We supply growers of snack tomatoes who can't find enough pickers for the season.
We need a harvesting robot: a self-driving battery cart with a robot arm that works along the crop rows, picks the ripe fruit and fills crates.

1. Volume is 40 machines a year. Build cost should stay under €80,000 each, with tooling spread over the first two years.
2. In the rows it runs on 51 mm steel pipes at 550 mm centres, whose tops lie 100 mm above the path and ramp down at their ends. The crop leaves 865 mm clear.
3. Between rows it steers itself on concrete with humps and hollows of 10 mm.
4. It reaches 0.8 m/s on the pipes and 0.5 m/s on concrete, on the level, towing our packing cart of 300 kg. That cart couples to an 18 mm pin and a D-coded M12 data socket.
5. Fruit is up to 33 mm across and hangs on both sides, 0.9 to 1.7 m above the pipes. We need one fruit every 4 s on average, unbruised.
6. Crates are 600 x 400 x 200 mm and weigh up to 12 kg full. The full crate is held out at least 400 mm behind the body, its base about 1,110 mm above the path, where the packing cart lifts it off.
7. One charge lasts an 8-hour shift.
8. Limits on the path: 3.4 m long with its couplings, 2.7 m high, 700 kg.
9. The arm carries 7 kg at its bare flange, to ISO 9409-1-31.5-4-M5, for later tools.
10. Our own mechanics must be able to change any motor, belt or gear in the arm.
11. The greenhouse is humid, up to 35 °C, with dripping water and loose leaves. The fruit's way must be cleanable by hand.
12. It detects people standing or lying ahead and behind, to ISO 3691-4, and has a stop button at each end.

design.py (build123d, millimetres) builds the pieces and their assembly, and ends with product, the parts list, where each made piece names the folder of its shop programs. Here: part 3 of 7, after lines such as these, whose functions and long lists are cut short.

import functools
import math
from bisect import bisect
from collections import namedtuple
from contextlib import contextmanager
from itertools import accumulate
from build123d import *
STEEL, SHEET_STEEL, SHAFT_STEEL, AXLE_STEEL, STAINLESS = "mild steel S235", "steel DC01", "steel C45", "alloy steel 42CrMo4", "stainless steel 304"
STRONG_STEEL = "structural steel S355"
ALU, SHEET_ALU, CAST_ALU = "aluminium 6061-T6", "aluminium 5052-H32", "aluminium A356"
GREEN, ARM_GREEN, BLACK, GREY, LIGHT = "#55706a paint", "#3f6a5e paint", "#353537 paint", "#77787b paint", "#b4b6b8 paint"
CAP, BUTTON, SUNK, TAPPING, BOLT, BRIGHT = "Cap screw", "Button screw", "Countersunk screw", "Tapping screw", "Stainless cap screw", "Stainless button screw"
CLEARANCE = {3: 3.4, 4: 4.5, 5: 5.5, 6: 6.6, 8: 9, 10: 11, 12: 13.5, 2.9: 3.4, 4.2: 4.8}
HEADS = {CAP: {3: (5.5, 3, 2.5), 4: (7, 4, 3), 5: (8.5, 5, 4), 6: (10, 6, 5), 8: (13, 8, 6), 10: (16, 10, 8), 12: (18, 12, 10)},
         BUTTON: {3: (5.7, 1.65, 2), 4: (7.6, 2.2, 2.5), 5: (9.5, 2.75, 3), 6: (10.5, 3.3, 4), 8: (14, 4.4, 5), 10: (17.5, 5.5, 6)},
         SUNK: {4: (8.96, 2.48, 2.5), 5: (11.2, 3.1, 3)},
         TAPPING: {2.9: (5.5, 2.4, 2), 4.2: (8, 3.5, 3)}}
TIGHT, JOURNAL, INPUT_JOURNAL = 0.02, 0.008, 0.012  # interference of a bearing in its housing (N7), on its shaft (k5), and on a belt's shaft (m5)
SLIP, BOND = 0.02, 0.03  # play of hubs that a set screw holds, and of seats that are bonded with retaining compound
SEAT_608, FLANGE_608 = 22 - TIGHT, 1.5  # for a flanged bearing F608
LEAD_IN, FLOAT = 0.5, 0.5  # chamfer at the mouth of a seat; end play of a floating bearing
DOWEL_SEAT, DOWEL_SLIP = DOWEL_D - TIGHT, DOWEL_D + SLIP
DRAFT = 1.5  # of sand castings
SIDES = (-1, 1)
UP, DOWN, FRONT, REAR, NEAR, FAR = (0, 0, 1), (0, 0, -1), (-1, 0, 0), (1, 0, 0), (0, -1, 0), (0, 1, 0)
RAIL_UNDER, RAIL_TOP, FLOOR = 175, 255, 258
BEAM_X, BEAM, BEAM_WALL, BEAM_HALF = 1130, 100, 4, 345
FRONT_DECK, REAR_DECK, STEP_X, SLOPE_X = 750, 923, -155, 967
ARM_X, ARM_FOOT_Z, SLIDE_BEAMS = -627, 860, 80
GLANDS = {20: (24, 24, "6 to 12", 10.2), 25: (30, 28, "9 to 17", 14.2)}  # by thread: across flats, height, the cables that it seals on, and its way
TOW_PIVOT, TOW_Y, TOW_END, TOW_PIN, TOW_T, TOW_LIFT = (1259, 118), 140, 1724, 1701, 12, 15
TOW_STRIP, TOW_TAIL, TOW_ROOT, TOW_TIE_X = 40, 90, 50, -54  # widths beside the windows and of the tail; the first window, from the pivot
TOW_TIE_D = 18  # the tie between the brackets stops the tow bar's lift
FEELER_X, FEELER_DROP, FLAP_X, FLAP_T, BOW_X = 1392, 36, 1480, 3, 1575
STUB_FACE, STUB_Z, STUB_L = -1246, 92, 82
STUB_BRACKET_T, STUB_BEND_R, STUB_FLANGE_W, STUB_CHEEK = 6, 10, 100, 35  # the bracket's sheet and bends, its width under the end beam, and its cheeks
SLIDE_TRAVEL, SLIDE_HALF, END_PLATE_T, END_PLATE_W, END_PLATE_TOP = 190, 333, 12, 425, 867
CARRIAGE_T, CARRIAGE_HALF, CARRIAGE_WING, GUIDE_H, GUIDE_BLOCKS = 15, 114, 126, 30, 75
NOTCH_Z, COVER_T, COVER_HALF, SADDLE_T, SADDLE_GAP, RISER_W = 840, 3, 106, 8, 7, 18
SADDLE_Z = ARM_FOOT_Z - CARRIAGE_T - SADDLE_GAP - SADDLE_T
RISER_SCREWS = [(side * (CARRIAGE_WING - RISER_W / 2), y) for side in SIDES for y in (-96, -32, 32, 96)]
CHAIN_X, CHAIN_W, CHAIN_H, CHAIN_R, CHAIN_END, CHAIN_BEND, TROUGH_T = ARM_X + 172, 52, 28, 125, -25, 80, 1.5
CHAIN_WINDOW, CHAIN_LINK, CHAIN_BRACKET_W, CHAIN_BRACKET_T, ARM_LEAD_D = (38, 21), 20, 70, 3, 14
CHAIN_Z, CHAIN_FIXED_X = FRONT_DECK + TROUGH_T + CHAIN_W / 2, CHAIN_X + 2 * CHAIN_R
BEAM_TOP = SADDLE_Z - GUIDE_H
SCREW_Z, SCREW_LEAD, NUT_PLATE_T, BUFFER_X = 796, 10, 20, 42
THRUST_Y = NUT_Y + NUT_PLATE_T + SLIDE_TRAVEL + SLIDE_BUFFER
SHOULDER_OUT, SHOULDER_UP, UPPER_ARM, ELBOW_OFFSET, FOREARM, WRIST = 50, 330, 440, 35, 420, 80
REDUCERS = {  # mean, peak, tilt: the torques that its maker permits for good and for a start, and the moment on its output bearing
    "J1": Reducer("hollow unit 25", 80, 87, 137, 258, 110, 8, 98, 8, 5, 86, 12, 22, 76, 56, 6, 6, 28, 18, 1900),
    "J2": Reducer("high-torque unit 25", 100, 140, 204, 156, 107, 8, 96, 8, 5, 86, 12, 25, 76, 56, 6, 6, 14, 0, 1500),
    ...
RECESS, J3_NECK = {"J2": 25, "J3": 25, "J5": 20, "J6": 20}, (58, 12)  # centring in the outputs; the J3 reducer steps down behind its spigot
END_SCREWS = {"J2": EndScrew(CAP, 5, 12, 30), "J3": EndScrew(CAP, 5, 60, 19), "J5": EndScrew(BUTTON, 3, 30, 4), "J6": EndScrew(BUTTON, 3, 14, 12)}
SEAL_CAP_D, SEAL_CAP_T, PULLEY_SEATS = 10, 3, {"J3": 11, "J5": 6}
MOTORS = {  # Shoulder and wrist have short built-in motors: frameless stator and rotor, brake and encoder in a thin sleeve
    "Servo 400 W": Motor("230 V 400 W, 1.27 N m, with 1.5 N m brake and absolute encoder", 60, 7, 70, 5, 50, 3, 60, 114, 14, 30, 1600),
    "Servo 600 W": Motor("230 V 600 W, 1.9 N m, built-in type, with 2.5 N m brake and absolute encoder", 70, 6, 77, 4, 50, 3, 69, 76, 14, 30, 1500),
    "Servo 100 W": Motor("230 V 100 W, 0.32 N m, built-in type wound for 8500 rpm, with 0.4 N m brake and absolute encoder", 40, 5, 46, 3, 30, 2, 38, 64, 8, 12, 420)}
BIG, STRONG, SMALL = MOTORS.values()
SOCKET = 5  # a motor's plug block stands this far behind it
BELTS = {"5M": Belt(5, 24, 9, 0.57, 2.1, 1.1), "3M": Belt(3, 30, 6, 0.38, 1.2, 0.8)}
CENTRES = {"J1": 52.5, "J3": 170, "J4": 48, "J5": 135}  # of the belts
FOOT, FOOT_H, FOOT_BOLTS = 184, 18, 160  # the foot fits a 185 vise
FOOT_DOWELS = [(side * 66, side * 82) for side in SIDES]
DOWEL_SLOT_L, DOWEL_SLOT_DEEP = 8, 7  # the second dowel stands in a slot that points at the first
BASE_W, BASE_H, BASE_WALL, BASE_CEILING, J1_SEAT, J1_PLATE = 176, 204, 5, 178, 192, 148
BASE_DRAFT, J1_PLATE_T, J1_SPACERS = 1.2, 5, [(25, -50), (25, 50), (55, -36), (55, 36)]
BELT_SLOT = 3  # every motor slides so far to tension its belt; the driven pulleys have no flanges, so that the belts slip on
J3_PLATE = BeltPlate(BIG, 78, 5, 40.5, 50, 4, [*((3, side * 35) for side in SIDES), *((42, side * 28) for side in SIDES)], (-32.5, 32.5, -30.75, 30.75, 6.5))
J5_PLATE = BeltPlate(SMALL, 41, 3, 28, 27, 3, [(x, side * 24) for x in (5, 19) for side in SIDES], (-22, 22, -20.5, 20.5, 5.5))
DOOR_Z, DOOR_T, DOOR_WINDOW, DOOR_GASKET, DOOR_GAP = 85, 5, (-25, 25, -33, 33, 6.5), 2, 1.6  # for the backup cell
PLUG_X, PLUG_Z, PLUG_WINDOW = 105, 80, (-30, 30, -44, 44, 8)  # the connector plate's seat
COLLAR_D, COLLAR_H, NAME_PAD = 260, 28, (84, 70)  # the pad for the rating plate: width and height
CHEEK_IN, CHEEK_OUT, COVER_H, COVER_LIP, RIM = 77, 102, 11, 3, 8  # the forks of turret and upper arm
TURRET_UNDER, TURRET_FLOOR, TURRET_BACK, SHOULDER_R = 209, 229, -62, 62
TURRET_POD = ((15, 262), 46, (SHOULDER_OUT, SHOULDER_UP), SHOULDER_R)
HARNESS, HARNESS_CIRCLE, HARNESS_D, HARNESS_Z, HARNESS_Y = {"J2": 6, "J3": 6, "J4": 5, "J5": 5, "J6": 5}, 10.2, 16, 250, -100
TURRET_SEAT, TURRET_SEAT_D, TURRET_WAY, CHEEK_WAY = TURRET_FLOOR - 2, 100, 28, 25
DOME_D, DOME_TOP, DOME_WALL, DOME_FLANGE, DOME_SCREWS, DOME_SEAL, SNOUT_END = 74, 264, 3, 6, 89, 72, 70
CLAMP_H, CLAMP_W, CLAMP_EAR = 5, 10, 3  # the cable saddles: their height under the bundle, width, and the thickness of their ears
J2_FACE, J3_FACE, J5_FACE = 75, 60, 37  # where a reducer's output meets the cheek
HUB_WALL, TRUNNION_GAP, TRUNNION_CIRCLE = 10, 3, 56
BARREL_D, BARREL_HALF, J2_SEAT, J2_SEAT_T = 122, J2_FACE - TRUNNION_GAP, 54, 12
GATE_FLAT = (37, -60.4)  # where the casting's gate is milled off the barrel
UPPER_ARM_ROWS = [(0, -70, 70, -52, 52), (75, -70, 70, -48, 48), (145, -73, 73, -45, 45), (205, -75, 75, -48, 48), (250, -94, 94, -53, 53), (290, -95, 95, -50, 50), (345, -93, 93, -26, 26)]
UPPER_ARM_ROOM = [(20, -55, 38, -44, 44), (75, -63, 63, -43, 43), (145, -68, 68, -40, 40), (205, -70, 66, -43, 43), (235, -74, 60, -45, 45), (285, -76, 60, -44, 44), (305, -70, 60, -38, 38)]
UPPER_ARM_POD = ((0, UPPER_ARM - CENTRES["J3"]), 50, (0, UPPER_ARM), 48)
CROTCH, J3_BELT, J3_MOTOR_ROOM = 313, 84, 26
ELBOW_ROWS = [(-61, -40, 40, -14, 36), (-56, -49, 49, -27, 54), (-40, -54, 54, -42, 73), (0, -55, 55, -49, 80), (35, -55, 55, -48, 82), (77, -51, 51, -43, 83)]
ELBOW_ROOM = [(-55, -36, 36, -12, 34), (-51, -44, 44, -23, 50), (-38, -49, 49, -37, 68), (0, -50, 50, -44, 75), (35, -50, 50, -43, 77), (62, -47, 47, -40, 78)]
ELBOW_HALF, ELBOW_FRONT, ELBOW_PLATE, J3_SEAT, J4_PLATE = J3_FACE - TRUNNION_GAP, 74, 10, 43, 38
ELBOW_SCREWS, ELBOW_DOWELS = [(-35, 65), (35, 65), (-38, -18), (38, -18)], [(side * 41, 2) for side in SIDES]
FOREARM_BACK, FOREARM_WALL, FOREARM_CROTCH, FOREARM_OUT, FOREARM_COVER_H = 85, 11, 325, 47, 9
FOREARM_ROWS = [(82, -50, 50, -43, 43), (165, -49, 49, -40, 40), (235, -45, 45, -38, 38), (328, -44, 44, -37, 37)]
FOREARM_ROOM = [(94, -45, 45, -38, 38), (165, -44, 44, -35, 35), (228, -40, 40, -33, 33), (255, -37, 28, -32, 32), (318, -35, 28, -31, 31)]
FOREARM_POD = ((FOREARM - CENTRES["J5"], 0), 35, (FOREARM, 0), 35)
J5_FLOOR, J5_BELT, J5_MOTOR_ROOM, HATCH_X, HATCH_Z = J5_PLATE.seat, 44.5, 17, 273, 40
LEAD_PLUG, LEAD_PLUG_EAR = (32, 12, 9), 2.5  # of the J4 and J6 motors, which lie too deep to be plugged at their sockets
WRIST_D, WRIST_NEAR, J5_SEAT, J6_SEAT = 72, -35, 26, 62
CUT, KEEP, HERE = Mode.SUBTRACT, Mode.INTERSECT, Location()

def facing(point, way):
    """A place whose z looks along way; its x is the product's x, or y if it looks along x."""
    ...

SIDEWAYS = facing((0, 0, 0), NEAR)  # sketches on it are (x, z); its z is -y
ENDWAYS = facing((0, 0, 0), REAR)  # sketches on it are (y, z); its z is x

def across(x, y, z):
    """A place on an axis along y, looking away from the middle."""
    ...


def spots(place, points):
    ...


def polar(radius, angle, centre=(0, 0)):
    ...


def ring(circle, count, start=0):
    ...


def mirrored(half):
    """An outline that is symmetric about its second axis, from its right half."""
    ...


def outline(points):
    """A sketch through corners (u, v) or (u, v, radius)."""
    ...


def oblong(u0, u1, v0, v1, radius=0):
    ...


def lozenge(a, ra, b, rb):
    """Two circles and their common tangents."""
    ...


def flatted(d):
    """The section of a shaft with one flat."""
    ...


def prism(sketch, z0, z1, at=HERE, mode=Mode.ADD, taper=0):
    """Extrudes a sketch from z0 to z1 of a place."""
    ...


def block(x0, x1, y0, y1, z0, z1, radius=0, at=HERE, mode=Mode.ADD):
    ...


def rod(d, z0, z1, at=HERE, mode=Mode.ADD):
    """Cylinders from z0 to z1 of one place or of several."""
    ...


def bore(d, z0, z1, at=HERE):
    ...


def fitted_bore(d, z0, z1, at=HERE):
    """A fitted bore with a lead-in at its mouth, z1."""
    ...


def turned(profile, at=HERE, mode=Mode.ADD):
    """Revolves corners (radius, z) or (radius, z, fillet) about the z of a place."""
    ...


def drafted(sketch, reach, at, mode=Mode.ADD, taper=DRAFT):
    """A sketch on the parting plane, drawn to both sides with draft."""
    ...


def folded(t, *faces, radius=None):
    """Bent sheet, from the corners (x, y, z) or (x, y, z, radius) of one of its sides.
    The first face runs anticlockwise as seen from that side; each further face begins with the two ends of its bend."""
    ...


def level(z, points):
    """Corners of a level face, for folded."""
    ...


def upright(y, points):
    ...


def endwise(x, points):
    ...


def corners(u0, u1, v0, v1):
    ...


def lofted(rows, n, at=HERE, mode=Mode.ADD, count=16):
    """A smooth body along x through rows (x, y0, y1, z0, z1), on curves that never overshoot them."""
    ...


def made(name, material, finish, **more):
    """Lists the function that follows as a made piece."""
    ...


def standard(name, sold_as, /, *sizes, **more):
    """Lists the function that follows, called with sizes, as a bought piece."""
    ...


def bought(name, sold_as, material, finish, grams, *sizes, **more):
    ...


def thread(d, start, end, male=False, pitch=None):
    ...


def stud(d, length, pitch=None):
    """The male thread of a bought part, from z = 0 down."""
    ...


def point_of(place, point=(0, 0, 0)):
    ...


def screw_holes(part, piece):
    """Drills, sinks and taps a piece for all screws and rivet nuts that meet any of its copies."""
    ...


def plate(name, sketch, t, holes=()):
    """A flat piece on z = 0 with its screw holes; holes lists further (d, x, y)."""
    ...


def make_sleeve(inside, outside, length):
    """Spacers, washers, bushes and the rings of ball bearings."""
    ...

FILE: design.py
@made("Tow frame", STRONG_STEEL, BLACK)
def make_tow_frame():
    """An A from the pivot at x = 0 to the hitch, with a tail for the stops. A step of 800 N on the hitch gives 180 MPa."""
    tip, half = TOW_END - TOW_PIVOT[0], TOW_Y - 0.6
    edge = [(-112, TOW_TAIL / 2, 8), (-20, TOW_TAIL / 2, 10), (-20, half), (30, half), (tip, 16, 12)]

    def window(x0, x1):
        inner = [(x, half - TOW_STRIP - (x - 30) * (half - 16) / (tip - 30), 8) for x in (x0, x1)]
        return outline(inner + [(x, -y, r) for x, y, r in reversed(inner)])

    bars = [x - TOW_PIVOT[0] for x in (FEELER_X, FLAP_X + 16, BOW_X)]
    return plate("Tow frame", outline(edge + [(x, -y, *r) for x, y, *r in reversed(edge)]) - window(TOW_ROOT, bars[0] - 26) - window(bars[0] + 26, bars[1] - 14) - window(bars[1] + 14, bars[2] - 12), TOW_T)


def round_bar(name, d, length):
    with BuildPart() as bar:
        rod(d, -length / 2, length / 2, ENDWAYS)
        screw_holes(bar, name)
    return bar.part


@made("Tow axle", STEEL, BLACK)
def make_tow_axle():
    return round_bar("Tow axle", 16, 2 * TOW_Y + 20)


@made("Tow stop", STEEL, BLACK)
def make_tow_stop():
    return round_bar("Tow stop", 20, RAIL_TOP - BEAM - TOW_PIVOT[1] - 8 - TOW_T)


@made("Tow tie", STAINLESS, "stainless steel")
def make_tow_tie():
    return round_bar("Tow tie", TOW_TIE_D, 2 * TOW_Y)


@made("Hitch pin", SHAFT_STEEL, ARM_GREEN)
def make_hitch_pin():
    with BuildPart() as pin:
        turned([(0, 0), (8, 0), (9, 1), (9, 40), (17, 42), (17, 45), (12, 49), (0, 49)])
        screw_holes(pin, "Hitch pin")
    return pin.part


@made("Tow flap", STAINLESS, "stainless steel")
def make_tow_flap():
    with BuildPart() as flap:
        folded(FLAP_T, level(0, corners(0, 28, -60, 60)), endwise(0, [(-60, 0), (60, 0), (60, -9), (120, -12, 4), (120, -88, 4), (-120, -88, 4), (-120, -12, 4), (-60, -9)]))
        screw_holes(flap, "Tow flap")
    return flap.part


@bought("Bow handle", "bow handle 8 x 76 x 48, tapped M4", STAINLESS, "stainless steel", 55)
def make_bow_handle():
    with BuildPart() as handle:
        with BuildLine(Plane.YZ) as path:
            FilletPolyline((-38, 0), (-38, 44), (38, 44), (38, 0), radius=14)
        with BuildSketch():
            with Locations((0, -38)):
                Circle(4)
        sweep(path=path.line)
        screw_holes(handle, "Bow handle")
    return handle.part


FEELER = "fixed castor 50 with top plate, stainless"


@bought("Feeler fork", FEELER, STAINLESS, "stainless steel", 90)
def make_feeler_fork():
    with BuildPart() as fork:
        block(-22, 22, -28, 28, -2.5, 0, 4)
        prism(outline([(-20, -1), (-9, -FEELER_DROP - 8, 7), (9, -FEELER_DROP - 8, 7), (20, -1)]), -13, 13, SIDEWAYS)
        block(-30, 30, -11, 11, -60, -2.5, mode=CUT)
        rod(6, -15, 15, facing((0, 0, -FEELER_DROP), FAR))
        screw_holes(fork, "Feeler fork")
    return fork.part


@bought("Feeler wheel", FEELER, "PA6", "#a4a5a8 plastic", 35)
def make_feeler_wheel():
    with BuildPart() as wheel:
        turned([(3.1, -10.7), (25, -9, 3), (25, 9, 3), (3.1, 10.7)], facing((0, 0, -FEELER_DROP), FAR))
    return wheel.part


@made("Stub bracket", STRONG_STEEL, BLACK)
def make_stub_bracket():
    """About the stub's seat."""
    top, back = RAIL_TOP - BEAM - STUB_Z, 20 - BEAM_X - STUB_FACE
    flange, relief = STUB_FLANGE_W / 2, STUB_BEND_R + STUB_BRACKET_T + 2
    half, under = flange + relief, top - relief
    with BuildPart() as bracket:
        folded(STUB_BRACKET_T, endwise(0, corners(half, -half, -45, top)), level(top, [(0, -flange), (0, flange), (back, flange), (back, -flange)]),
               *[upright(side * half, [(0, -45), (0, under), (STUB_CHEEK, under), (STUB_CHEEK, -10), (STUB_CHEEK - 10, -45)]) for side in SIDES], radius=STUB_BEND_R)
        screw_holes(bracket, "Stub bracket")
    return bracket.part


@made("Coupling stub", ALU, "aluminium")
def make_coupling_stub():
    with BuildPart() as stub:
        turned([(0, 0), (22, 0), (29, 12, 14), (29, 28, 14), (20, 42, 8), (28, 55, 14), (28, 70, 14), (20, STUB_L), (0, STUB_L)])
        screw_holes(stub, "Coupling stub")
    return stub.part


# ======== Cross slide ========
@made("Slide beam", ALU, "aluminium")
def make_slide_beam():
    with BuildPart() as beam:
        block(-SLIDE_HALF, SLIDE_HALF, -15, 15, (FRONT_DECK - BEAM_TOP) / 2, (BEAM_TOP - FRONT_DECK) / 2)
        screw_holes(beam, "Slide beam")
    return beam.part


def end_plate(name, holes):
    """About the ball screw's axis."""
    half, top, foot = END_PLATE_W / 2, END_PLATE_TOP - SCREW_Z, FRONT_DECK + 1 - SCREW_Z
    with BuildSketch() as sketch:
        add(outline(mirrored([(half, foot), (half, top, 14), (114, top), (97, NOTCH_Z - SCREW_Z, 12)])))
        with Locations((-130, 769 - SCREW_Z), (130, 769 - SCREW_Z)):
            SlotOverall(50, 12, mode=CUT)
    return plate(name, sketch.sketch, END_PLATE_T, [(35, side * 187, 835 - SCREW_Z) for side in SIDES] + holes)


@made("Slide end plate, near", ALU, "aluminium")
def make_slide_end_plate_near():
    return end_plate("Slide end plate, near", [(SEAT_608, 0, 0), (6, BUFFER_X, 0), *((4.5, x, -6) for x in (-187, -122))])


@made("Slide end plate, far", ALU, "aluminium")
def make_slide_end_plate_far():
    return end_plate("Slide end plate, far", [])


def cross_plate(name, holes):
    return plate(name, outline(mirrored([(SLIDE_BEAMS - 15, -44), (SLIDE_BEAMS - 15, 0), (SLIDE_BEAMS - 28, 12), (SLIDE_BEAMS - 28, 32)])), 10, holes)


@made("Thrust plate", ALU, "black anodised aluminium")
def make_thrust_plate():
    return cross_plate("Thrust plate", [(36.3, 0, 0), (6, BUFFER_X, 0)])


@made("Slide motor plate", ALU, "black anodised aluminium")
def make_slide_motor_plate():
    return cross_plate("Slide motor plate", [(BIG.pilot + 0.3, 0, 0)])


@made("Nut plate", ALU, "black anodised aluminium")
def make_nut_plate():
    return plate("Nut plate", outline([(-55, -32, 10), (55, -32, 10), (55, SADDLE_Z - SCREW_Z), (-55, SADDLE_Z - SCREW_Z)]), NUT_PLATE_T, [(28.4, 0, 0)])


@made("Carriage", ALU, "aluminium")
def make_carriage():
    return plate("Carriage", oblong(-CARRIAGE_WING, CARRIAGE_WING, -CARRIAGE_HALF, CARRIAGE_HALF, 6), CARRIAGE_T, [(DOWEL_SEAT, *spot) for spot in FOOT_DOWELS])


@made("Saddle", ALU, "aluminium")
def make_saddle():
    return plate("Saddle", oblong(-CARRIAGE_WING, CARRIAGE_WING, -CARRIAGE_HALF, CARRIAGE_HALF, 6), SADDLE_T)


@made("Carriage riser", ALU, "aluminium")
def make_carriage_riser():
    with BuildPart() as riser:
        block(-RISER_W / 2, RISER_W / 2, 6 - CARRIAGE_HALF, CARRIAGE_HALF - 6, 0, SADDLE_GAP)
        screw_holes(riser, "Carriage riser")
    return riser.part


@made("Slide cover", SHEET_ALU, "black anodised aluminium")
def make_slide_cover():
    """Its tongues lie in the notches of the end plates."""
    inner, outer = SLIDE_HALF - 0.5, SLIDE_HALF + END_PLATE_T
    return plate("Slide cover", outline(mirrored([(80, -outer), (80, -inner), (COVER_HALF, -inner), (COVER_HALF, inner), (80, inner), (80, outer)])), COVER_T)


@made("Chain trough", STAINLESS, "stainless steel")
def make_chain_trough():
    """The chain glides on its floor. One wall guides the moving run; the other guides the fixed run and holds its end."""
    front, rear = -CHAIN_H / 2 - 2 - TROUGH_T, 2 * CHAIN_R + CHAIN_H / 2 + TROUGH_T
    start, anchor, end = CHAIN_END - CHAIN_LINK - SLIDE_TRAVEL - 5, CHAIN_END - CHAIN_LINK - 5, CHAIN_BEND + SLIDE_TRAVEL / 2 + 20
    far = end + CHAIN_R - 5
    floor = [(front, start), (front, end), (front + 80, far), (rear - 80, far), (rear, end), (rear, anchor), (CHAIN_H + 10, anchor), (CHAIN_H + 10, start)]
    with BuildPart() as trough:
        folded(TROUGH_T, level(0, floor), endwise(front, corners(start, end, 0, 16)), endwise(rear, corners(anchor, end, 0, CHAIN_W + 8)))
        screw_holes(trough, "Chain trough")
    return trough.part


@made("Chain bracket", STAINLESS, "stainless steel")
def make_chain_bracket():
    """Lies on the carriage, and reaches down beside the chain to its moving end."""
    root, leg, foot, t = PLUG_X + 2, CHAIN_X - ARM_X - CHAIN_H / 2, CHAIN_Z - 8 - ARM_FOOT_Z, CHAIN_BRACKET_T
    span = CHAIN_END + 8 - CHAIN_BRACKET_W, CHAIN_END + 8
    with BuildPart() as bracket:
        folded(t, level(t, corners(root, leg, *span)), endwise(leg, corners(*span, t, foot)))
        bore(HEADS[CAP][6][0] + 2, 0, t, Pos(*RISER_SCREWS[5]))  # room for a screw's head
        screw_holes(bracket, "Chain bracket")
    return bracket.part


ENERGY_CHAIN = f"energy chain {CHAIN_W} x {CHAIN_H}, inside {CHAIN_WINDOW[0]} x {CHAIN_WINDOW[1]}, radius {CHAIN_R}, for side mounting, with divider, end brackets and strain relief"


def chain_run(name, z0, z1, end):
    """About the chain's fixed end, along y."""
    def loop(half):
        reach = CHAIN_BEND - CHAIN_END
        return lozenge((-100, CHAIN_R), CHAIN_R + half, (reach, CHAIN_R), CHAIN_R + half) - lozenge((-100, CHAIN_R), CHAIN_R - half, (reach, CHAIN_R), CHAIN_R - half)

    with BuildPart() as chain:
        prism(loop(CHAIN_H / 2), -CHAIN_W / 2, CHAIN_W / 2, ENDWAYS)
        chamfer([edge for k in (0, -1) for edge in chain.faces().sort_by(Axis.X)[k].edges()], 1)
        for side in SIDES:  # a lane for each lead
            prism(loop(CHAIN_WINDOW[1] / 2), side * 3, side * CHAIN_WINDOW[0] / 2, ENDWAYS, CUT)
        block(-CHAIN_W, CHAIN_W, -CHAIN_LINK, end - CHAIN_END, z0, z1, mode=KEEP)
        screw_holes(chain, name)
    return chain.part


@bought("Energy chain", ENERGY_CHAIN, "PA6", "black plastic", 290)
def make_energy_chain():
    return chain_run("Energy chain", -CHAIN_H, 2 * CHAIN_R - CHAIN_H / 2 - 0.2, SLIDE_HALF)


@bought("Energy chain upper run", ENERGY_CHAIN, "PA6", "black plastic", 110)
def make_energy_chain_upper_run():
    return chain_run("Energy chain upper run", 2 * CHAIN_R - CHAIN_H / 2, 3 * CHAIN_R, SLIDE_HALF - SLIDE_TRAVEL - 3)


GUIDE = "profile rail guide size 20, 660 long, with two blocks"


@bought("Guide rail", GUIDE, "hardened steel", "ground steel", 1450)
def make_guide_rail():
    with BuildPart() as rail:
        prism(outline(mirrored([(10, 0), (10, 6), (7.5, 8.5), (7.5, 11), (10, 13.5), (10, 17.5)])), -330, 330, ENDWAYS)
        screw_holes(rail, "Guide rail")
    return rail.part


@bought("Guide block", GUIDE, "hardened steel", "blackened steel", 300)
def make_guide_block():
    with BuildPart() as runner:
        block(-38.5, 38.5, -22, 22, 4.6, GUIDE_H)
        prism(outline(mirrored([(10.1, 0), (10.1, 6.05), (7.6, 8.55), (7.6, 10.95), (10.1, 13.45), (10.1, 17.6)])), -40, 40, ENDWAYS, CUT)
        screw_holes(runner, "Guide block")
    return runner.part


BALL_SCREW = f"ball screw 16 x {SCREW_LEAD} with flanged nut and machined ends"

@bought("Ball screw", BALL_SCREW, "hardened steel", "ground steel", 800, threads=[thread(12, (0, 0, THRUST_Y + 15), (0, 0, THRUST_Y + 25), True, 1)])
def make_ball_screw():
    """Along z, which is the product's y."""
    shoulder, collar, journal = THRUST_Y - 10, FLANGE_608 + 0.5 - SLIDE_HALF, 4 + JOURNAL / 2
    with BuildPart() as screw:
        turned([(0, 1 - SLIDE_HALF - END_PLATE_T), (journal, 1 - SLIDE_HALF - END_PLATE_T), (journal, collar), (5.5, collar), (5.5, collar + 2), (8, collar + 2), (8, shoulder), (6, shoulder),
                (6, shoulder + 35), (5, shoulder + 35), (5, shoulder + 53), (0, shoulder + 53)])
        block(4.5, 6, -5, 5, shoulder + 39, shoulder + 53, mode=CUT)
    return screw.part


@bought("Ball nut", BALL_SCREW, "hardened steel", "ground steel", 250)
def make_ball_nut():
    with BuildPart() as nut:
        rod(48, 0, 10)
        block(-30, 30, -20, 20, 0, 10, mode=KEEP)
        rod(28, -45, 0)
        bore(16.1, -45, 10)
        screw_holes(nut, "Ball nut")
    return nut.part


THRUST_UNIT = "fixed end bearing unit FK12 with lock nut"


@bought("Thrust bearing", THRUST_UNIT, "steel", "blackened steel", 200)
def make_thrust_bearing():
    with BuildPart() as housing:
        block(-22, 22, -22, 22, 0, 9.5, 4)
        rod(36, -17, 0)
        bore(17.2, -17, 10)
        screw_holes(housing, "Thrust bearing")
    return housing.part


@bought("Thrust bearing sleeve", THRUST_UNIT, "bearing steel", "ground steel", 45, threads=[thread(12, (0, 0, -17.2), (0, 0, -25), pitch=1)])
def make_thrust_bearing_sleeve():
    with BuildPart() as sleeve:
        rod(17, -18, 10)
        prism(outline(ring(22, 6)), -25, -17.2)
        bore(12, -25, 10)
    return sleeve.part


@bought("Shaft coupling", "jaw coupling 30 x 35, bores 10 and 14, with set screws", "aluminium", "aluminium", 50, threads=[thread(6, (15, 0, z), (r, 0, z)) for r, z in ((5, 6), (BIG.shaft / 2, 29))])
def make_shaft_coupling():
    with BuildPart() as coupling:
        turned([(5, 0), (15, 0), (15, 12), (14, 12), (14, 23), (15, 23), (15, 35), (BIG.shaft / 2, 35), (BIG.shaft / 2, 20), (5, 20)])
        bore(6, 0, 16, [facing((0, 0, z), REAR) for z in (6, 29)])
    return coupling.part


# ======== Arm: bought drive parts ========
def face_height(r):
    return r.flange + r.nose + 1


def hub_height(r):
    """Where the wave generator ends, under the output flange."""
    return face_height(r) - 2 * r.face_screw - 0.5


def make_reducer_housing(axis):
    """Circular spline, outer ring of the crossed roller bearing and lip seal. The flange stands on z = 0."""
    r = REDUCERS[axis]
    cup, top, inlet = 0.36 * r.body + 0.3, face_height(r) - (5 if r.hollow else 1), r.shaft / 2 + 0.3 if r.hollow or axis == "J5" else 3
    floor, spigot = face_height(r) - 2 * r.face_screw - 0.3, (r.body - SLIP) / 2
    long, neck = (J3_NECK[1], [(J3_NECK[0] / 2, z) for z in (-r.tail, -J3_NECK[1])]) if axis == "J3" else (r.tail, [])
    with BuildPart() as housing:
        turned([(inlet, -r.tail), *neck, (spigot - 0.5, -long), (spigot, 0.5 - long), (spigot, 0), (r.od / 2, 0), (r.od / 2, r.flange), (spigot, r.flange), (spigot, top - 0.5), (spigot - 0.5, top),
                (r.face / 2 + 0.3, top), (r.face / 2 + 0.3, floor), (cup, floor), (cup, 3.5 - r.tail), (inlet, 3.5 - r.tail)])
        if axis in ("J2", "J6"):  # seat for the motor's pilot
            bore((STRONG if axis == "J2" else SMALL).pilot, -r.tail, 3.5 - r.tail)
        screw_holes(housing, f"{axis} reducer housing")
    return housing.part


def make_reducer_output(axis):
    """Output flange with the flexspline's cup; on hollow units it carries the cable tube."""
    r = REDUCERS[axis]
    cup, top = 0.36 * r.body, face_height(r)
    floor = top - 2 * r.face_screw
    with BuildPart() as output:
        turned([(0, floor), (cup - 1, floor), (cup - 1, 4 - r.tail), (cup, 4 - r.tail), (cup, floor), (r.face / 2, floor), (r.face / 2, top - 0.5), (r.face / 2 - 0.5, top), (0, top)])
        if r.hollow:
            rod(r.hollow + 2.4, -r.tail - (21 if axis == "J1" else 12), floor)
            bore(r.hollow, -r.tail - 21, top)
        else:
            bore(RECESS[axis], top - 4, top)
            bore(r.shaft + 1 if axis in PULLEY_SEATS else SEAL_CAP_D, floor, top)
            if axis == "J6":
                bore(DOWEL_SLIP, top - 7, top, Pos(-r.face_circle / 2, 0))  # pin hole of ISO 9409-1
        screw_holes(output, f"{axis} reducer output")
    return output.part


def make_reducer_input(axis):
    """Wave generator, on a hollow shaft or with a blind bore for a flatted one."""
    r = REDUCERS[axis]
    floor = hub_height(r)
    with BuildPart() as generator:
        rod(0.72 * r.body - 2.6, 4 - r.tail, min(4 - r.tail + 0.13 * r.body, floor))
        if r.hollow:
            rod(r.shaft, -r.tail - (5 if axis == "J1" else 2), floor)
            prism(flatted(r.shaft), -r.tail - (19 if axis == "J1" else 11), 0)
            bore(r.hollow + 3, -r.tail - 19, floor)
        else:
            rod(r.shaft + 8, 4 - r.tail, floor)
            web = END_SCREWS[axis].web - r.tail
            if axis == "J5":  # the flat unit has its web in a boss behind the cam
                rod(r.shaft, -r.tail, web)
            prism(flatted(r.shaft + SLIP + JOURNAL * (axis in PULLEY_SEATS)), web, floor if axis in PULLEY_SEATS else -r.tail, mode=CUT)
            screw_holes(generator, f"{axis} reducer wave generator")
    return generator.part


for axis, r in REDUCERS.items():
    sold_as = f"strain wave reducer, {r.name}, {r.ratio} to 1, {r.mean} N m mean and {r.peak} peak, with lip seal and crossed roller output bearing for a moment of {r.tilt} N m"
    bought(f"{axis} reducer housing", sold_as, "alloy steel", "blackened steel" if axis == "J6" else "grey steel", round(0.62 * r.grams), axis)(make_reducer_housing)
    bought(f"{axis} reducer output", sold_as, "bearing steel", "bright steel", round(0.26 * r.grams), axis)(make_reducer_output)
    bought(f"{axis} reducer wave generator", sold_as, "bearing steel", "bright steel", round(0.12 * r.grams), axis)(make_reducer_input)


@bought("Sealing cap", f"rubber-covered end cap {SEAL_CAP_D} x {SEAL_CAP_T}", "rubber NBR", "black rubber", 0.5)
def make_sealing_cap():
    """Keeps the grease in a reducer's output. Its face is z = 0."""
    edge = SEAL_CAP_D / 2 + 0.02
    with BuildPart() as cap:
        turned([(0, -SEAL_CAP_T), (edge - LEAD_IN, -SEAL_CAP_T), (edge, LEAD_IN - SEAL_CAP_T), (edge, 0), (0, 0)])
    return cap.part


def make_motor_stator(size):
    """Flange, case and windings. The flange's face is z = 0."""
    m = MOTORS[size]
    with BuildPart() as stator:
        block(-m.square / 2, m.square / 2, -m.square / 2, m.square / 2, -m.flange, 0)
        rod(m.circle + 2 * m.screw, -m.flange, 0, mode=KEEP)
        rod(m.pilot, 0, m.boss)
        rod(m.body, -0.56 * m.length, -m.flange)
        bore(0.58 * m.body + 0.6, -0.52 * m.length, -m.flange - 1)
        bore(m.shaft + 0.2, -m.length, m.boss)
        bore(CLEARANCE[m.screw], -m.flange, 0, spots(HERE, ring(m.circle, 4, 45)))
    return stator.part


def make_motor_rotor(size):
    m = MOTORS[size]
    with BuildPart() as rotor:
        rod(m.shaft, -0.9 * m.length, m.boss + 0.5)
        prism(flatted(m.shaft), 0, m.reach)
        rod(0.58 * m.body, 0.5 - 0.52 * m.length, -m.flange - 1.5)  # magnets
        rod(0.7 * m.body, -0.62 * m.length, -0.58 * m.length)  # brake disc
        rod(0.5 * m.body, -0.9 * m.length, -0.88 * m.length)  # code disc
        screw_holes(rotor, f"{size} rotor")
    return rotor.part


def make_motor_brake(size):
    m = MOTORS[size]
    with BuildPart() as brake:
        rod(m.body, -0.8 * m.length, -0.56 * m.length)
        bore(0.7 * m.body + 2, -0.63 * m.length, -0.56 * m.length)
        bore(m.shaft + 0.6, -m.length, 0)
    return brake.part


def make_motor_encoder(size):
    m = MOTORS[size]
    with BuildPart() as encoder:
        rod(0.78 * m.body, -m.length, -0.8 * m.length)
        bore(0.6 * m.body, -0.92 * m.length, -0.8 * m.length)
        block(-0.2 * m.body, 0.42 * m.body, -0.2 * m.body, 0.2 * m.body, -m.length - SOCKET, -0.94 * m.length, 2)  # keyed plugs, in and out
    return encoder.part


for size, m in MOTORS.items():
    sold_as = f"AC servo motor {m.rating}"  # rated at 3000 rpm; 6000 rpm for the length of a move, unless it is wound for more
    bought(f"{size} stator", sold_as, "electrical steel and copper", "black paint", round(0.5 * m.grams), size)(make_motor_stator)
    bought(f"{size} rotor", sold_as, "steel and magnets", "bright steel", round(0.2 * m.grams), size)(make_motor_rotor)
    bought(f"{size} brake", sold_as, "steel", "grey steel", round(0.24 * m.grams), size)(make_motor_brake)
    bought(f"{size} encoder", sold_as, "PBT", "red plastic", round(0.06 * m.grams), size)(make_motor_encoder)


# The cross slide hangs on the 48 V servo drive: its motor has the frame of the arm's 400 W motors, and a low-voltage winding
SLIDE_SERVO = "brushless servo motor 48 V 400 W, 11 A, 1.27 N m at 3000 rpm, with 1.5 N m brake and absolute encoder"


@bought("Slide servo", SLIDE_SERVO, "electrical steel and copper", "black paint", 1280)
def make_slide_servo():
    parts = [maker("Servo 400 W") for maker in (make_motor_stator, make_motor_brake, make_motor_encoder)]
    with BuildPart() as case:
        add(parts)
    return case.part


bought("Slide servo rotor", SLIDE_SERVO, "steel and magnets", "bright steel", 320, "Servo 400 W")(make_motor_rotor)


def pitch_radius(b):
    return b.teeth * b.pitch / (2 * math.pi)


def pulley_screw(profile, shaft):
    """The size of a pulley's set screw, and the place of its tip on the shaft's flat."""
    b = BELTS[profile]
    return *((4, 8) if shaft <= 14 else (3, 3)), facing((shaft / 2 - 1, 0, b.width / 2 + 0.3 * b.pitch + 0.1), REAR)


def make_pulley(profile, shaft, flanged):
    """Pulley for a flatted shaft, with a set screw under its teeth. It stands on z = 0."""
    b, (d, _, tip) = BELTS[profile], pulley_screw(profile, shaft)
    rim, side, high = pitch_radius(b) - b.inset, 0.3 * b.pitch - 0.15, b.width + 0.6 * b.pitch + 0.2
    groove = [(-0.36, rim), (-0.24, rim - b.depth), (0.24, rim - b.depth), (0.36, rim)]
    with BuildPart() as pulley:
        prism(outline([polar(radius, 90 + 360 * (k + u) / b.teeth) for k in range(b.teeth) for u, radius in groove]), 0, high)
        for z in (0, high - side) if flanged else ():
            rod(2 * rim + b.pitch, z, z + side)
        prism(flatted(shaft + SLIP), 0, 2 * b.width, mode=CUT)
        bore(d, -1, rim, tip)
    return pulley.part


def make_timing_belt(profile, centres):
    """Round two like pulleys at x = 0 and x = centres, in their coordinates."""
    b = BELTS[profile]
    radius, side = pitch_radius(b), 0.3 * b.pitch - 0.15
    wrap = math.pi * radius

    def along(s, height):
        s %= 2 * (centres + wrap)
        if s < wrap:
            return polar(radius + height, 90 + 180 * s / wrap)
        if s < wrap + centres:
            return s - wrap, -radius - height
        if s < 2 * wrap + centres:
            return polar(radius + height, 270 + 180 * (s - wrap - centres) / wrap, (centres, 0))
        return 2 * (centres + wrap) - s, radius + height

    tooth = [(-0.3, -b.inset), (-0.18, 0.2 - b.inset - b.depth), (0.18, 0.2 - b.inset - b.depth), (0.3, -b.inset)]
    with BuildPart() as belt:
        prism(lozenge((0, 0), radius + b.back, (centres, 0), radius + b.back), side + 0.25, side + 0.25 + b.width)
        prism(outline([along((k + u) * b.pitch, height) for k in range(round(2 * centres / b.pitch) + b.teeth) for u, height in tooth]), 0, 2 * b.width, mode=CUT)
    return belt.part


def pulley_name(profile, shaft, flanged):
    return f"{'Pulley' if flanged else 'Plain pulley'} {profile} bore {shaft}"


for profile, shaft, flanged, grams in (("5M", 8, True, 38), ("5M", 14, True, 34), ("3M", 8, True, 14), ("5M", 8, False, 31), ("5M", 12, False, 29), ("5M", 28, False, 12), ("3M", 8, False, 12), ("3M", 20, False, 6)):
    b, (d, _, tip) = BELTS[profile], pulley_screw(profile, shaft)
    bought(pulley_name(profile, shaft, flanged), f"timing pulley HTD {profile}, {b.teeth} teeth, {'with' if flanged else 'without'} flanges, flatted bore {shaft}, tapped M{d}", "aluminium", "aluminium", grams, profile, shaft, flanged,
           threads=[thread(d, point_of(tip, (0, 0, pitch_radius(b) - b.inset - b.depth - shaft / 2 + 1)), point_of(tip))])(make_pulley)


def list_belt(name, profile, centres):
    b = BELTS[profile]
    length = 2 * centres + b.teeth * b.pitch
    bought(name, f"timing belt HTD {profile}, {b.width} wide, endless, {length:g} long", "rubber", "black rubber", round(length * b.width * b.pitch / 1300), profile, centres, flexible=True)(make_timing_belt)


for axis, centres in CENTRES.items():
    list_belt(f"{axis} belt", "5M" if axis in ("J1", "J3") else "3M", centres)
bought("Support bearing outer ring", "sealed thin section bearing 40 x 52 x 7, 6808-2RS", "bearing steel", "ground steel", 20, 44.2, 52, 7)(make_sleeve)
bought("Support bearing inner ring", "sealed thin section bearing 40 x 52 x 7, 6808-2RS", "bearing steel", "ground steel", 13, 40, 44, 7)(make_sleeve)
standard("Wrist bearing outer ring", "BEARING 6804", 24.2, 32, 7)(make_sleeve)
standard("Wrist bearing inner ring", "BEARING 6804", 20, 23.8, 7)(make_sleeve)
bought("Spacer 5x30", "aluminium spacer 10 x 5.3 x 30", "aluminium", "aluminium", 5, 5.3, 10, BASE_CEILING - J1_PLATE)(make_sleeve)
bought("Spacer 4x36", "aluminium spacer 8 x 4.3 x 36", "aluminium", "aluminium", 4, 4.3, 8, ELBOW_FRONT - J4_PLATE)(make_sleeve)


@bought("Arm connector", "heavy-duty connector size 16B, keyed, with bulkhead housing, hood and two M25 glands", "aluminium", BLACK, 520)
def make_arm_connector():
    """Stands on the connector plate; its y is upright."""
    with BuildPart() as hood:
        block(-22, 22, -57, 57, 0, 4, 4)
        block(-20, 20, -46, 46, 4, 30, 5)
        block(-24, 24, -47.5, 47.5, 18, 24, 4)  # locking lever
        prism(outline(mirrored([(45, 30), (43, 62), (30, 104)])), -19, 19, Rot(90, 90, 0))
        rod(GLANDS[25][0], 104, 124, spots(HERE, [(0, -17), (0, 17)]))
        block(-17, 17, -39, 39, -12, 0, 2)  # contact insert
        screw_holes(hood, "Arm connector")
    return hood.part


LEAD_PLUG_SCREWS = [(side * (LEAD_PLUG[0] / 2 - 4), LEAD_PLUG[1] / 2 + 3.5) for side in SIDES]


@bought("Lead plug", "keyed and latched in-line plug and socket, 12 poles, 250 V, with crimp contacts and mounting ears", "PA6", "white plastic", 6)
def make_lead_plug():
    long, wide, high = LEAD_PLUG
    with BuildPart() as plug:
        block(-long / 2, long / 2, -wide / 2, wide / 2, 0, high, 1)
        for x, y in LEAD_PLUG_SCREWS:
            block(x - 3.5, x + 3.5, 0, y + 3.5, 0, LEAD_PLUG_EAR, 2)
        screw_holes(plug, "Lead plug")
    return plug.part


@bought("Forearm vent plug", "pressure-equalising vent plug M16", "PA6", "white plastic", 9, threads=stud(16, 8))
def make_vent_plug():
    with BuildPart() as plug:
        rod(16, -8, 0)
        prism(outline(ring(30, 6)), 0, 6)
        turned([(0, 6), (11, 6), (11, 11, 4), (0, 11)])
    return plug.part


# ======== Arm: castings. Each has a blank, as the pattern gives it, and a room, as its cores do ========
def grown(pod, by):
    return lozenge(pod[0], pod[1] + by, pod[2], pod[3] + by)


def pod_screws(pod, rim):
    """Six places on the middle of a pod's rim, each with its x outward."""
    a, ra, b, rb = pod
    way = math.degrees(math.atan2(b[1] - a[1], b[0] - a[0]))
    return [Pos(*end) * Rot(0, 0, way + turn) * Pos(r - rim / 2, 0) for end, r, turns in ((a, ra, (95, 180, 265)), (b, rb, (-90, 0, 90))) for turn in turns]


def belt_plate_outline(p, play=0, slide=0):
    """Round behind the motor and square toward the driven pulley."""
    half, reach = p.radius + play, p.reach + play + slide
    with BuildSketch() as sketch:
        with Locations((1 - slide, 0)):
            Circle(half)
        add(outline([(1 - slide, -half), (reach, -half, 8), (reach, half, 8), (1 - slide, half)]))
    return sketch.sketch


def belt_plate_seat(p):
    return belt_plate_outline(p, 0.3, BELT_SLOT / 2)


J3_PLATE_AT = across(0, J3_PLATE.seat, UPPER_ARM - CENTRES["J3"]) * Rot(0, 0, -90)
J5_PLATE_AT = across(FOREARM_POD[0][0], J5_PLATE.seat, 0)


def cheek(sketch, inner, outer, side, edge):
    """One side of a fork, with its inner edge bevelled."""
    with BuildPart() as slab:
        prism(sketch, -side * inner, -side * outer, SIDEWAYS)
        chamfer(slab.faces().sort_by(Axis.Y)[0 if side > 0 else -1].edges(), edge)
    add(slab.part)


@functools.cache
def arm_base_blank():
    with BuildPart() as blank:
        prism(oblong(-FOOT / 2, FOOT / 2, -FOOT / 2, FOOT / 2, 12), -2.5, FOOT_H, taper=DRAFT)
        prism(oblong(-BASE_W / 2, BASE_W / 2, -BASE_W / 2, BASE_W / 2, 62), -2.5, BASE_H + 2.5, taper=BASE_DRAFT)
        prism(oblong(-NAME_PAD[0] / 2, NAME_PAD[0] / 2, -BASE_W / 2 - 2, 0, 4), -2.5, NAME_PAD[1], taper=BASE_DRAFT)
        prism(oblong(40, PLUG_X + 5.5, -52, 52, 10), -2.5, 164, taper=BASE_DRAFT)
    return blank.part


@functools.cache
def arm_base_room():
    half = BASE_W / 2 - BASE_WALL
    with BuildPart() as room:
        prism(oblong(-half, half, -half, half, 57), -2.5, BASE_CEILING, taper=BASE_DRAFT)
        prism(oblong(40, PLUG_X - 5, -46, 46, 6), -2.5, 157, taper=BASE_DRAFT)
        fillet(room.faces().sort_by(Axis.Z)[-1].edges(), 5)
        rod(REDUCERS["J1"].body - 6, BASE_CEILING - 1, BASE_H + 2.5)
        rod(REDUCERS["J1"].od - 5, J1_SEAT + 2.5, BASE_H + 2.5)
    return room.part


def dowel_slot():
    x, y = FOOT_DOWELS[1]
    with BuildSketch() as slot:
        with Locations((x, y)):
            SlotOverall(DOWEL_SLOT_L, DOWEL_SLIP, math.degrees(math.atan2(y, x)))
    return slot.sketch


@made("Arm base", CAST_ALU, GREY)
def make_arm_base():
    r = REDUCERS["J1"]
    with BuildPart() as base:
        add(arm_base_blank())
        add(arm_base_room(), mode=CUT)
        block(-FOOT, PLUG_X, -FOOT, FOOT, 0, BASE_H, mode=KEEP)  # machined: foot, top and connector face
        bore(r.od + 1, J1_SEAT, BASE_H)
        fitted_bore(r.body, BASE_CEILING - 1, J1_SEAT)
        bore(DOWEL_SLIP, 0, FOOT_H, spots(HERE, FOOT_DOWELS))
        prism(dowel_slot(), 0, DOWEL_SLOT_DEEP, mode=CUT)
        block(*PLUG_WINDOW[:4], -12, 0, PLUG_WINDOW[4], facing((PLUG_X, 0, PLUG_Z), REAR), CUT)
        block(*DOOR_WINDOW[:4], -12, 0, DOOR_WINDOW[4], across(0, BASE_W / 2, DOOR_Z), CUT)
        screw_holes(base, "Arm base")
    return base.part


@functools.cache
def turret_blank():
    parting = facing((SHOULDER_OUT, 0, 0), REAR)
    with BuildPart() as blank:
        for side in SIDES:
            cheek(grown(TURRET_POD, 0), CHEEK_IN - 2, CHEEK_OUT + 8, side, 8)
        floor = [(TURRET_BACK, TURRET_UNDER - 8), (SHOULDER_OUT + 3, TURRET_UNDER - 8), (SHOULDER_OUT + 3, TURRET_FLOOR + 8), (SHOULDER_OUT, 285), (-20, 285), (TURRET_BACK, TURRET_FLOOR + 6, 20)]
        prism(outline(floor), -CHEEK_OUT + 8, CHEEK_OUT - 8, SIDEWAYS)
        drafted(outline(mirrored([(CHEEK_IN, TURRET_FLOOR + 3, 14), (CHEEK_IN, 420)])), 125, parting, CUT, -DRAFT)
        rod(80, -13, 0, across(SHOULDER_OUT, J2_FACE + 8, SHOULDER_UP))  # boss for the reducer
        drafted(oblong(-J2_FACE + 3, J2_FACE - 3, 270, 420), 60, parting, CUT, -DRAFT)
        drafted(outline(mirrored([(CHEEK_OUT - 10, TURRET_UNDER - 5), (CHEEK_OUT - 10, TURRET_UNDER + 3), (CHEEK_OUT + 4.5, TURRET_UNDER + 3), (CHEEK_OUT + 4.5, 420)])), 125, parting, KEEP)
    return blank.part


@functools.cache
def turret_room():
    with BuildPart() as room:
        for side in SIDES:
            prism(grown(TURRET_POD, -RIM), -side * (J2_FACE + HUB_WALL + 2), -side * (CHEEK_OUT + 10), SIDEWAYS)
    return room.part


@made("Turret", CAST_ALU, ARM_GREEN)
def make_turret():
    r = REDUCERS["J1"]
    with BuildPart() as turret:
        add(turret_blank())
        add(turret_room(), mode=CUT)
        block(-150, 150, -CHEEK_OUT, CHEEK_OUT, TURRET_UNDER, 450, mode=KEEP)  # machined: underside and cover seats
        block(-50, 150, 0, J2_FACE, SHOULDER_UP - 45, SHOULDER_UP + 45, mode=CUT)
        fitted_bore(r.face + 0.05, J1_SEAT + face_height(r), TURRET_UNDER)
        bore(TURRET_SEAT_D, TURRET_SEAT, TURRET_FLOOR + 10)
        fitted_bore(TURRET_WAY, TURRET_UNDER, TURRET_SEAT)
        for side, d in ((-1, 46), (1, 25)):
            hub = across(SHOULDER_OUT, side * (J2_FACE + HUB_WALL), SHOULDER_UP)
            bore(72, 0, 10, hub)
            fitted_bore(d, -HUB_WALL, 0, hub)
        bore(CHEEK_WAY, -16, 4, across(0, -J2_FACE - HUB_WALL, HARNESS_Z))  # cable way
        screw_holes(turret, "Turret")
    return turret.part


UPRIGHT = Location(Plane((0, 0, 0), x_dir=UP, z_dir=FRONT))  # a loft's x runs up the link, its y along y


@functools.cache
def upper_arm_blank():
    with BuildPart() as barrel:
        rod(BARREL_D, -BARREL_HALF - 6, BARREL_HALF + 6, SIDEWAYS)
        drafted(oblong(-BARREL_HALF - 3.5, BARREL_HALF + 3.5, -90, 90), 70, ENDWAYS, KEEP)
    with BuildPart() as blank:
        lofted(UPPER_ARM_ROWS, 5, UPRIGHT, count=22)
        for side in SIDES:
            cheek(grown(UPPER_ARM_POD, 0), CHEEK_IN - 4, CHEEK_OUT + 8, side, 7)
        drafted(outline(mirrored([(CHEEK_IN - 2, CROTCH, 32), (CHEEK_IN - 2, 520)])), 70, ENDWAYS, CUT, -DRAFT)
        for side in SIDES:
            rod(90, -10, 24, across(0, side * J3_FACE, UPPER_ARM))
        drafted(oblong(-J3_FACE, J3_FACE - 3, 380, 520), 70, ENDWAYS, CUT, -DRAFT)
        drafted(oblong(-CHEEK_OUT - 3.5, CHEEK_OUT + 3.5, -90, 520), 70, ENDWAYS, KEEP)
        add(barrel.part)
    return blank.part


@functools.cache
def upper_arm_room():
    motor = UPPER_ARM - CENTRES["J3"]
    with BuildPart() as room:
        lofted(UPPER_ARM_ROOM, 5, UPRIGHT)
        bore(BARREL_D, -J2_SEAT_T, BARREL_HALF - J2_SEAT, across(0, J2_SEAT, 0))  # the reducer's seat runs all round, also across the arm's hollow
        rod(BARREL_D - 11, J2_SEAT_T - J2_SEAT, BARREL_HALF - 11, SIDEWAYS)
        rod(REDUCERS["J2"].body - 6, -BARREL_HALF - 8, 0, SIDEWAYS)
        rod(REDUCERS["J2"].od - 5, -BARREL_HALF - 8, -J2_SEAT - 2.5, SIDEWAYS)
        rod(42, 0, BARREL_HALF + 8, SIDEWAYS)
        rod(BIG.body - 4, -48, 12, across(0, J3_PLATE.seat, motor))
        rod(BIG.body + 4, -103, -J3_MOTOR_ROOM, across(0, J3_PLATE.seat, motor))
        rod(60, -28, 12, across(0, -J3_PLATE.seat, motor))
        for side in SIDES:
            prism(grown(UPPER_ARM_POD, -RIM), -side * (J3_BELT - 1), -side * (CHEEK_OUT + 10), SIDEWAYS)
            rod(64, HUB_WALL + 2, 30, across(0, side * J3_FACE, UPPER_ARM))
    return room.part


@made("Upper arm", CAST_ALU, ARM_GREEN)
def make_upper_arm():
    r = REDUCERS["J2"]
    with BuildPart() as arm:
        add(upper_arm_blank())
        add(upper_arm_room(), mode=CUT)
        for side in SIDES:  # machined: cover seats and the barrel's ends
            block(-80, 80, -520, 520, 0, 20, at=across(0, side * CHEEK_OUT, 0), mode=CUT)
            bore(BARREL_D + 10, 0, 10, across(0, side * BARREL_HALF, 0))
        block(-60, 60, 0, J3_FACE, UPPER_ARM - 50, UPPER_ARM + 50, mode=CUT)
        block(-20, 20, GATE_FLAT[0], BARREL_HALF, -BARREL_D, GATE_FLAT[1], mode=CUT)
        bore(r.od + 1, 0, 20, across(0, J2_SEAT, 0))
        fitted_bore(r.body, -13, 0, across(0, J2_SEAT, 0))
        fitted_bore(52 - TIGHT, -7, 0, across(0, -BARREL_HALF, 0))
        bore(47, -12, 0, across(0, -BARREL_HALF, 0))
        prism(belt_plate_seat(J3_PLATE), 0, J3_PLATE.t + 1, J3_PLATE_AT, CUT)
        prism(oblong(*J3_PLATE.room), -J3_MOTOR_ROOM, J3_PLATE.t + 1, J3_PLATE_AT, CUT)
        for side, d in ((-1, 46), (1, 25)):
            hub = across(0, side * (J3_FACE + HUB_WALL), UPPER_ARM)
            bore(70, 0, 30, hub)
            fitted_bore(d, -HUB_WALL - 1, 0, hub)
        screw_holes(arm, "Upper arm")
    return arm.part


def elbow_mouth():
    """The opening through which the J4 drive goes in."""
    with BuildSketch() as mouth:
        add(oblong(-32, 32, -37, ELBOW_OFFSET, 8))
        with Locations((0, ELBOW_OFFSET)):
            Circle(REDUCERS["J4"].od / 2 + 1)
    return mouth.sketch


@functools.cache
def elbow_blank():
    with BuildPart() as bosses:
        rod(102, -ELBOW_HALF - 6, 0, SIDEWAYS)
        rod(76, 0, ELBOW_HALF + 6, SIDEWAYS)
        drafted(oblong(-70, 70, -ELBOW_HALF - 3.5, ELBOW_HALF + 3.5), 60, HERE, KEEP)
    with BuildPart() as blank:
        lofted([*ELBOW_ROWS[:-1], (ELBOW_ROWS[-1][0] + 6, *ELBOW_ROWS[-1][1:])], 5)
        add(bosses.part)
        drafted(oblong(ELBOW_ROWS[0][0] + 0.5, ELBOW_FRONT + 4.5, -90, 90), 90, HERE, KEEP)
    return blank.part


@functools.cache
def elbow_room():
    with BuildPart() as room:
        lofted(ELBOW_ROOM, 5)
        bore(98, -10, 30, across(0, J3_SEAT, 0))
        bore(66, -11, 10, across(0, -ELBOW_HALF, 0))
        rod(REDUCERS["J3"].body - 6, -ELBOW_HALF - 8, 0, SIDEWAYS)
        rod(REDUCERS["J3"].od - 5, -ELBOW_HALF - 8, -J3_SEAT - 2.5, SIDEWAYS)
        rod(42, 0, ELBOW_HALF + 8, SIDEWAYS)
        prism(elbow_mouth(), 52, ELBOW_FRONT + 8, ENDWAYS)
    return room.part


@made("Elbow housing", CAST_ALU, ARM_GREEN)
def make_elbow_housing():
    r = REDUCERS["J3"]
    with BuildPart() as elbow:
        add(elbow_blank())
        add(elbow_room(), mode=CUT)
        block(-90, ELBOW_FRONT, -ELBOW_HALF, ELBOW_HALF, -90, 90, mode=KEEP)  # machined: front and both sides
        bore(r.od + 1, 0, 20, across(0, J3_SEAT, 0))
        fitted_bore(r.body, -11, 0, across(0, J3_SEAT, 0))
        fitted_bore(52 - TIGHT, -7, 0, across(0, -ELBOW_HALF, 0))
        bore(47, -12, 0, across(0, -ELBOW_HALF, 0))
        bore(DOWEL_SEAT, ELBOW_ROOM[-1][0] - 1, ELBOW_FRONT, spots(ENDWAYS, ELBOW_DOWELS))
        screw_holes(elbow, "Elbow housing")
    return elbow.part


@functools.cache
def forearm_blank():
    with BuildPart() as blank:
        lofted([(FOREARM_ROWS[0][0] - 4, *FOREARM_ROWS[0][1:]), *FOREARM_ROWS[1:-1], (FOREARM_ROWS[-1][0] + 6, *FOREARM_ROWS[-1][1:])], 6)
        for side in SIDES:
            prism(grown(FOREARM_POD, 0), -side * (J5_FACE - 8), -side * (FOREARM_OUT + 6), SIDEWAYS)
        prism(oblong(HATCH_X - 30, HATCH_X + 30, -27, 27, 5), 30, HATCH_Z, taper=3)
        drafted(oblong(FOREARM_CROTCH + 3, 520, 2.5 - J5_FACE, J5_FACE - 2.5, 12), 50, HERE, CUT, -DRAFT)
        drafted(outline([(FOREARM_BACK - 3.5, -70), (200, -70), (235, -FOREARM_OUT - 3), (520, -FOREARM_OUT - 3), (520, FOREARM_OUT + 3), (235, FOREARM_OUT + 3), (200, 70), (FOREARM_BACK - 3.5, 70)]), 50, HERE, KEEP)
    return blank.part


@functools.cache
def forearm_room():
    with BuildPart() as room:
        lofted(FOREARM_ROOM, 5)
        rod(18, FOREARM_BACK - 6, 110, ENDWAYS)
        rod(44, 300, FOREARM_CROTCH + 8, ENDWAYS)  # the driver's way to the J4 screws
        rod(44, 20, FOREARM_OUT + 6, SIDEWAYS * Pos(FOREARM_POD[0][0] + 6, 0))
    return room.part


@made("Forearm", CAST_ALU, ARM_GREEN)
def make_forearm():
    with BuildPart() as arm:
        add(forearm_blank())
        add(forearm_room(), mode=CUT)
        block(0, FOREARM_BACK, -80, 80, -60, 60, mode=CUT)  # machined: back, fork and cover seats
        block(FOREARM_CROTCH, 520, -J5_FACE, J5_FACE, -50, 50, 10.5, mode=CUT)
        for side in SIDES:
            block(240, 520, side * FOREARM_OUT, side * 60, -50, 50, mode=CUT)
            prism(grown(FOREARM_POD, -6), -side * J5_FLOOR, -side * FOREARM_OUT, SIDEWAYS, CUT)
        bore(REDUCERS["J4"].face + 0.05, FOREARM_BACK, FOREARM_BACK + 1, ENDWAYS)
        prism(oblong(*J5_PLATE.room), -J5_MOTOR_ROOM, 0, J5_PLATE_AT, CUT)
        for side, d in ((-1, 24), (1, RECESS["J5"])):
            fitted_bore(d, -5, 0, across(FOREARM, side * J5_FLOOR, 0))
        bore(16, 28, HATCH_Z, Pos(HATCH_X, 0))
        screw_holes(arm, "Forearm")
    return arm.part


@functools.cache
def wrist_blank():
    with BuildPart() as blank:
        rod(WRIST_D, -J5_SEAT - 6, 6 - WRIST_NEAR, SIDEWAYS)
        drafted(oblong(-60, 60, WRIST_NEAR - 3, J5_SEAT + 3), 40, HERE, KEEP)
        turned([(0, 5), (25, 5), (25, 22), (34, 38), (34, J6_SEAT + 6), (0, J6_SEAT + 6)], ENDWAYS)
        drafted(oblong(-60, J6_SEAT + 3, -60, 60), 40, HERE, KEEP)
    return blank.part


@functools.cache
def wrist_room():
    with BuildPart() as room:
        rod(41, -24, J6_SEAT + 5, ENDWAYS)
        rod(22, 0, 5 - WRIST_NEAR, SIDEWAYS)
        rod(44, -J5_SEAT - 5, 24, SIDEWAYS * Pos(-1, 0))
    return room.part


@made("Wrist housing", CAST_ALU, ARM_GREEN)
def make_wrist_housing():
    with BuildPart() as wrist:
        add(wrist_blank())
        add(wrist_room(), mode=CUT)
        block(-60, J6_SEAT, WRIST_NEAR, 60, -60, 60, mode=KEEP)  # machined: front, and both sides
        bore(WRIST_D + 4, 0, 12, across(0, J5_SEAT, 0))
        fitted_bore(REDUCERS["J5"].body, -6.5, 0, across(0, J5_SEAT, 0))
        fitted_bore(REDUCERS["J6"].body, J6_SEAT - 21, J6_SEAT, ENDWAYS)
        fitted_bore(32 - TIGHT, -7, 0, across(0, WRIST_NEAR, 0))
        bore(27, -12, 0, across(0, WRIST_NEAR, 0))
        screw_holes(wrist, "Wrist housing")
    return wrist.part


# ======== Arm: covers, plates and turned parts ========
def pod_cover(name, pod, side, high, rim):
    """A bevelled lid on z = 0, set on a bead of sealant. Its sketch is the pod's, seen from outside."""
    pod = ((pod[0][0], -side * pod[0][1]), pod[1], (pod[2][0], -side * pod[2][1]), pod[3])
    with BuildPart() as cover:
        prism(grown(pod, -0.5), 0, high)
        chamfer(cover.faces().sort_by(Axis.Z)[-1].edges(), high - 4)
        prism(grown(pod, -rim - 1), 0, high - 2.2, mode=CUT)
        for spot in pod_screws(pod, rim):  # the screws' recesses open to the edge
            block(0, rim, -rim / 2, rim / 2, COVER_LIP, high, at=spot, mode=CUT)
            if rim < RIM:  # too narrow for a closed hole
                block(0, rim, -CLEARANCE[3] / 2, CLEARANCE[3] / 2, 0, COVER_LIP, at=spot, mode=CUT)
        screw_holes(cover, name)
    return cover.part


@made("Turret cover, cable side", "ASA", ARM_GREEN)
def make_turret_cover_cable_side():
    return pod_cover("Turret cover, cable side", TURRET_POD, -1, COVER_H, RIM)


@made("Turret cover, drive side", "ASA", ARM_GREEN)
def make_turret_cover_drive_side():
    return pod_cover("Turret cover, drive side", TURRET_POD, 1, COVER_H, RIM)


@made("Upper arm cover", "ASA", ARM_GREEN)
def make_upper_arm_cover():
    return pod_cover("Upper arm cover", UPPER_ARM_POD, -1, COVER_H, RIM)


@made("Forearm cover", "ASA", ARM_GREEN)
def make_forearm_cover():
    return pod_cover("Forearm cover", FOREARM_POD, -1, FOREARM_COVER_H, 6)


@made("Forearm nose", "ASA", ARM_GREEN)
def make_forearm_nose():
    """Closes the fork's crotch, and leaves the wrist its swing."""
    with BuildPart() as nose:
        prism(outline([(0, -35), (5, -35), (38, -5, 6), (38, 5, 6), (5, 35), (0, 35)]), 0.3 - J5_FACE, J5_FACE - 0.3, SIDEWAYS)
        block(0, 80, 0.3 - J5_FACE, J5_FACE - 0.3, -40, 40, 10.5, mode=KEEP)
        screw_holes(nose, "Forearm nose")
    return nose.part

@made("Harness cover", "ASA", ARM_GREEN)
def make_harness_cover():
    """A dome over the J1 axis and its screws, on an O-ring, with a snout toward the cable side's cheek. It stands on z = 0."""
    edge, rim, top = DOME_D / 2, TURRET_SEAT_D / 2 - 0.3, DOME_TOP - TURRET_SEAT
    snout = facing((0, 0, HARNESS_Z - TURRET_SEAT), NEAR)
    with BuildPart() as cover:
        turned([(0, 0), (rim, 0), (rim, DOME_FLANGE), (edge, DOME_FLANGE), (edge, top - 20, 6), (edge - 20, top, 6), (0, top)])
        rod(CHEEK_WAY + 2 * DOME_WALL, 8, SNOUT_END, snout)
        turned([(0, 0), (edge - DOME_WALL, 0), (edge - DOME_WALL, top - 21), (edge - 21, top - DOME_WALL), (0, top - DOME_WALL)], mode=CUT)
        bore(CHEEK_WAY - 4, 0, SNOUT_END, snout)
        fitted_bore(CHEEK_WAY, SNOUT_END - 12, SNOUT_END, snout)
        turned(corners(DOME_SEAL / 2 - 0.4, DOME_SEAL / 2 + 2.4, 0, 1.5), mode=CUT)
        screw_holes(cover, "Harness cover")
    return cover.part


@bought("Harness grommet", f"sleeve grommet {CHEEK_WAY} x 21 x 28 with flange and flared mouth", "EPDM rubber", "black rubber", 6)
def make_harness_grommet():
    """Lines the cheek's hole and seals in the cover's snout. Its flange lies on z = 0."""
    edge = CHEEK_WAY / 2 + 0.25
    with BuildPart() as grommet:
        turned([(10.5, -28), (edge - 1, -28), (edge, -26), (edge, 0), (edge + 3, 0), (edge + 3, 1.5), (edge - 0.5, 1.5), (10.5, -3)])
    return grommet.part


def saddle_screws(bundle):
    return [(0, side * (bundle / 2 + 7)) for side in SIDES]


def make_cable_saddle(bundle):
    """Stands on z = 0, with the bundle along x."""
    axis, reach = facing((0, 0, CLAMP_H + bundle / 2), REAR), bundle / 2 + 12
    with BuildPart() as saddle:
        block(-CLAMP_W / 2, CLAMP_W / 2, -reach, reach, 0, CLAMP_EAR, 3)
        block(-CLAMP_W / 2, CLAMP_W / 2, -bundle / 2, bundle / 2, 0, CLAMP_H + bundle / 4)
        rod(bundle + 3, -4, 4, axis)
        bore(bundle, -CLAMP_W, CLAMP_W, axis)
        screw_holes(saddle, f"Cable saddle {bundle}")
    return saddle.part


for bundle in (HARNESS_D, 11):
    bought(f"Cable saddle {bundle}", f"screw-on cable clamp with rubber-lined strap, for a bundle of {bundle}", "PA6", "black plastic", 3, bundle)(make_cable_saddle)
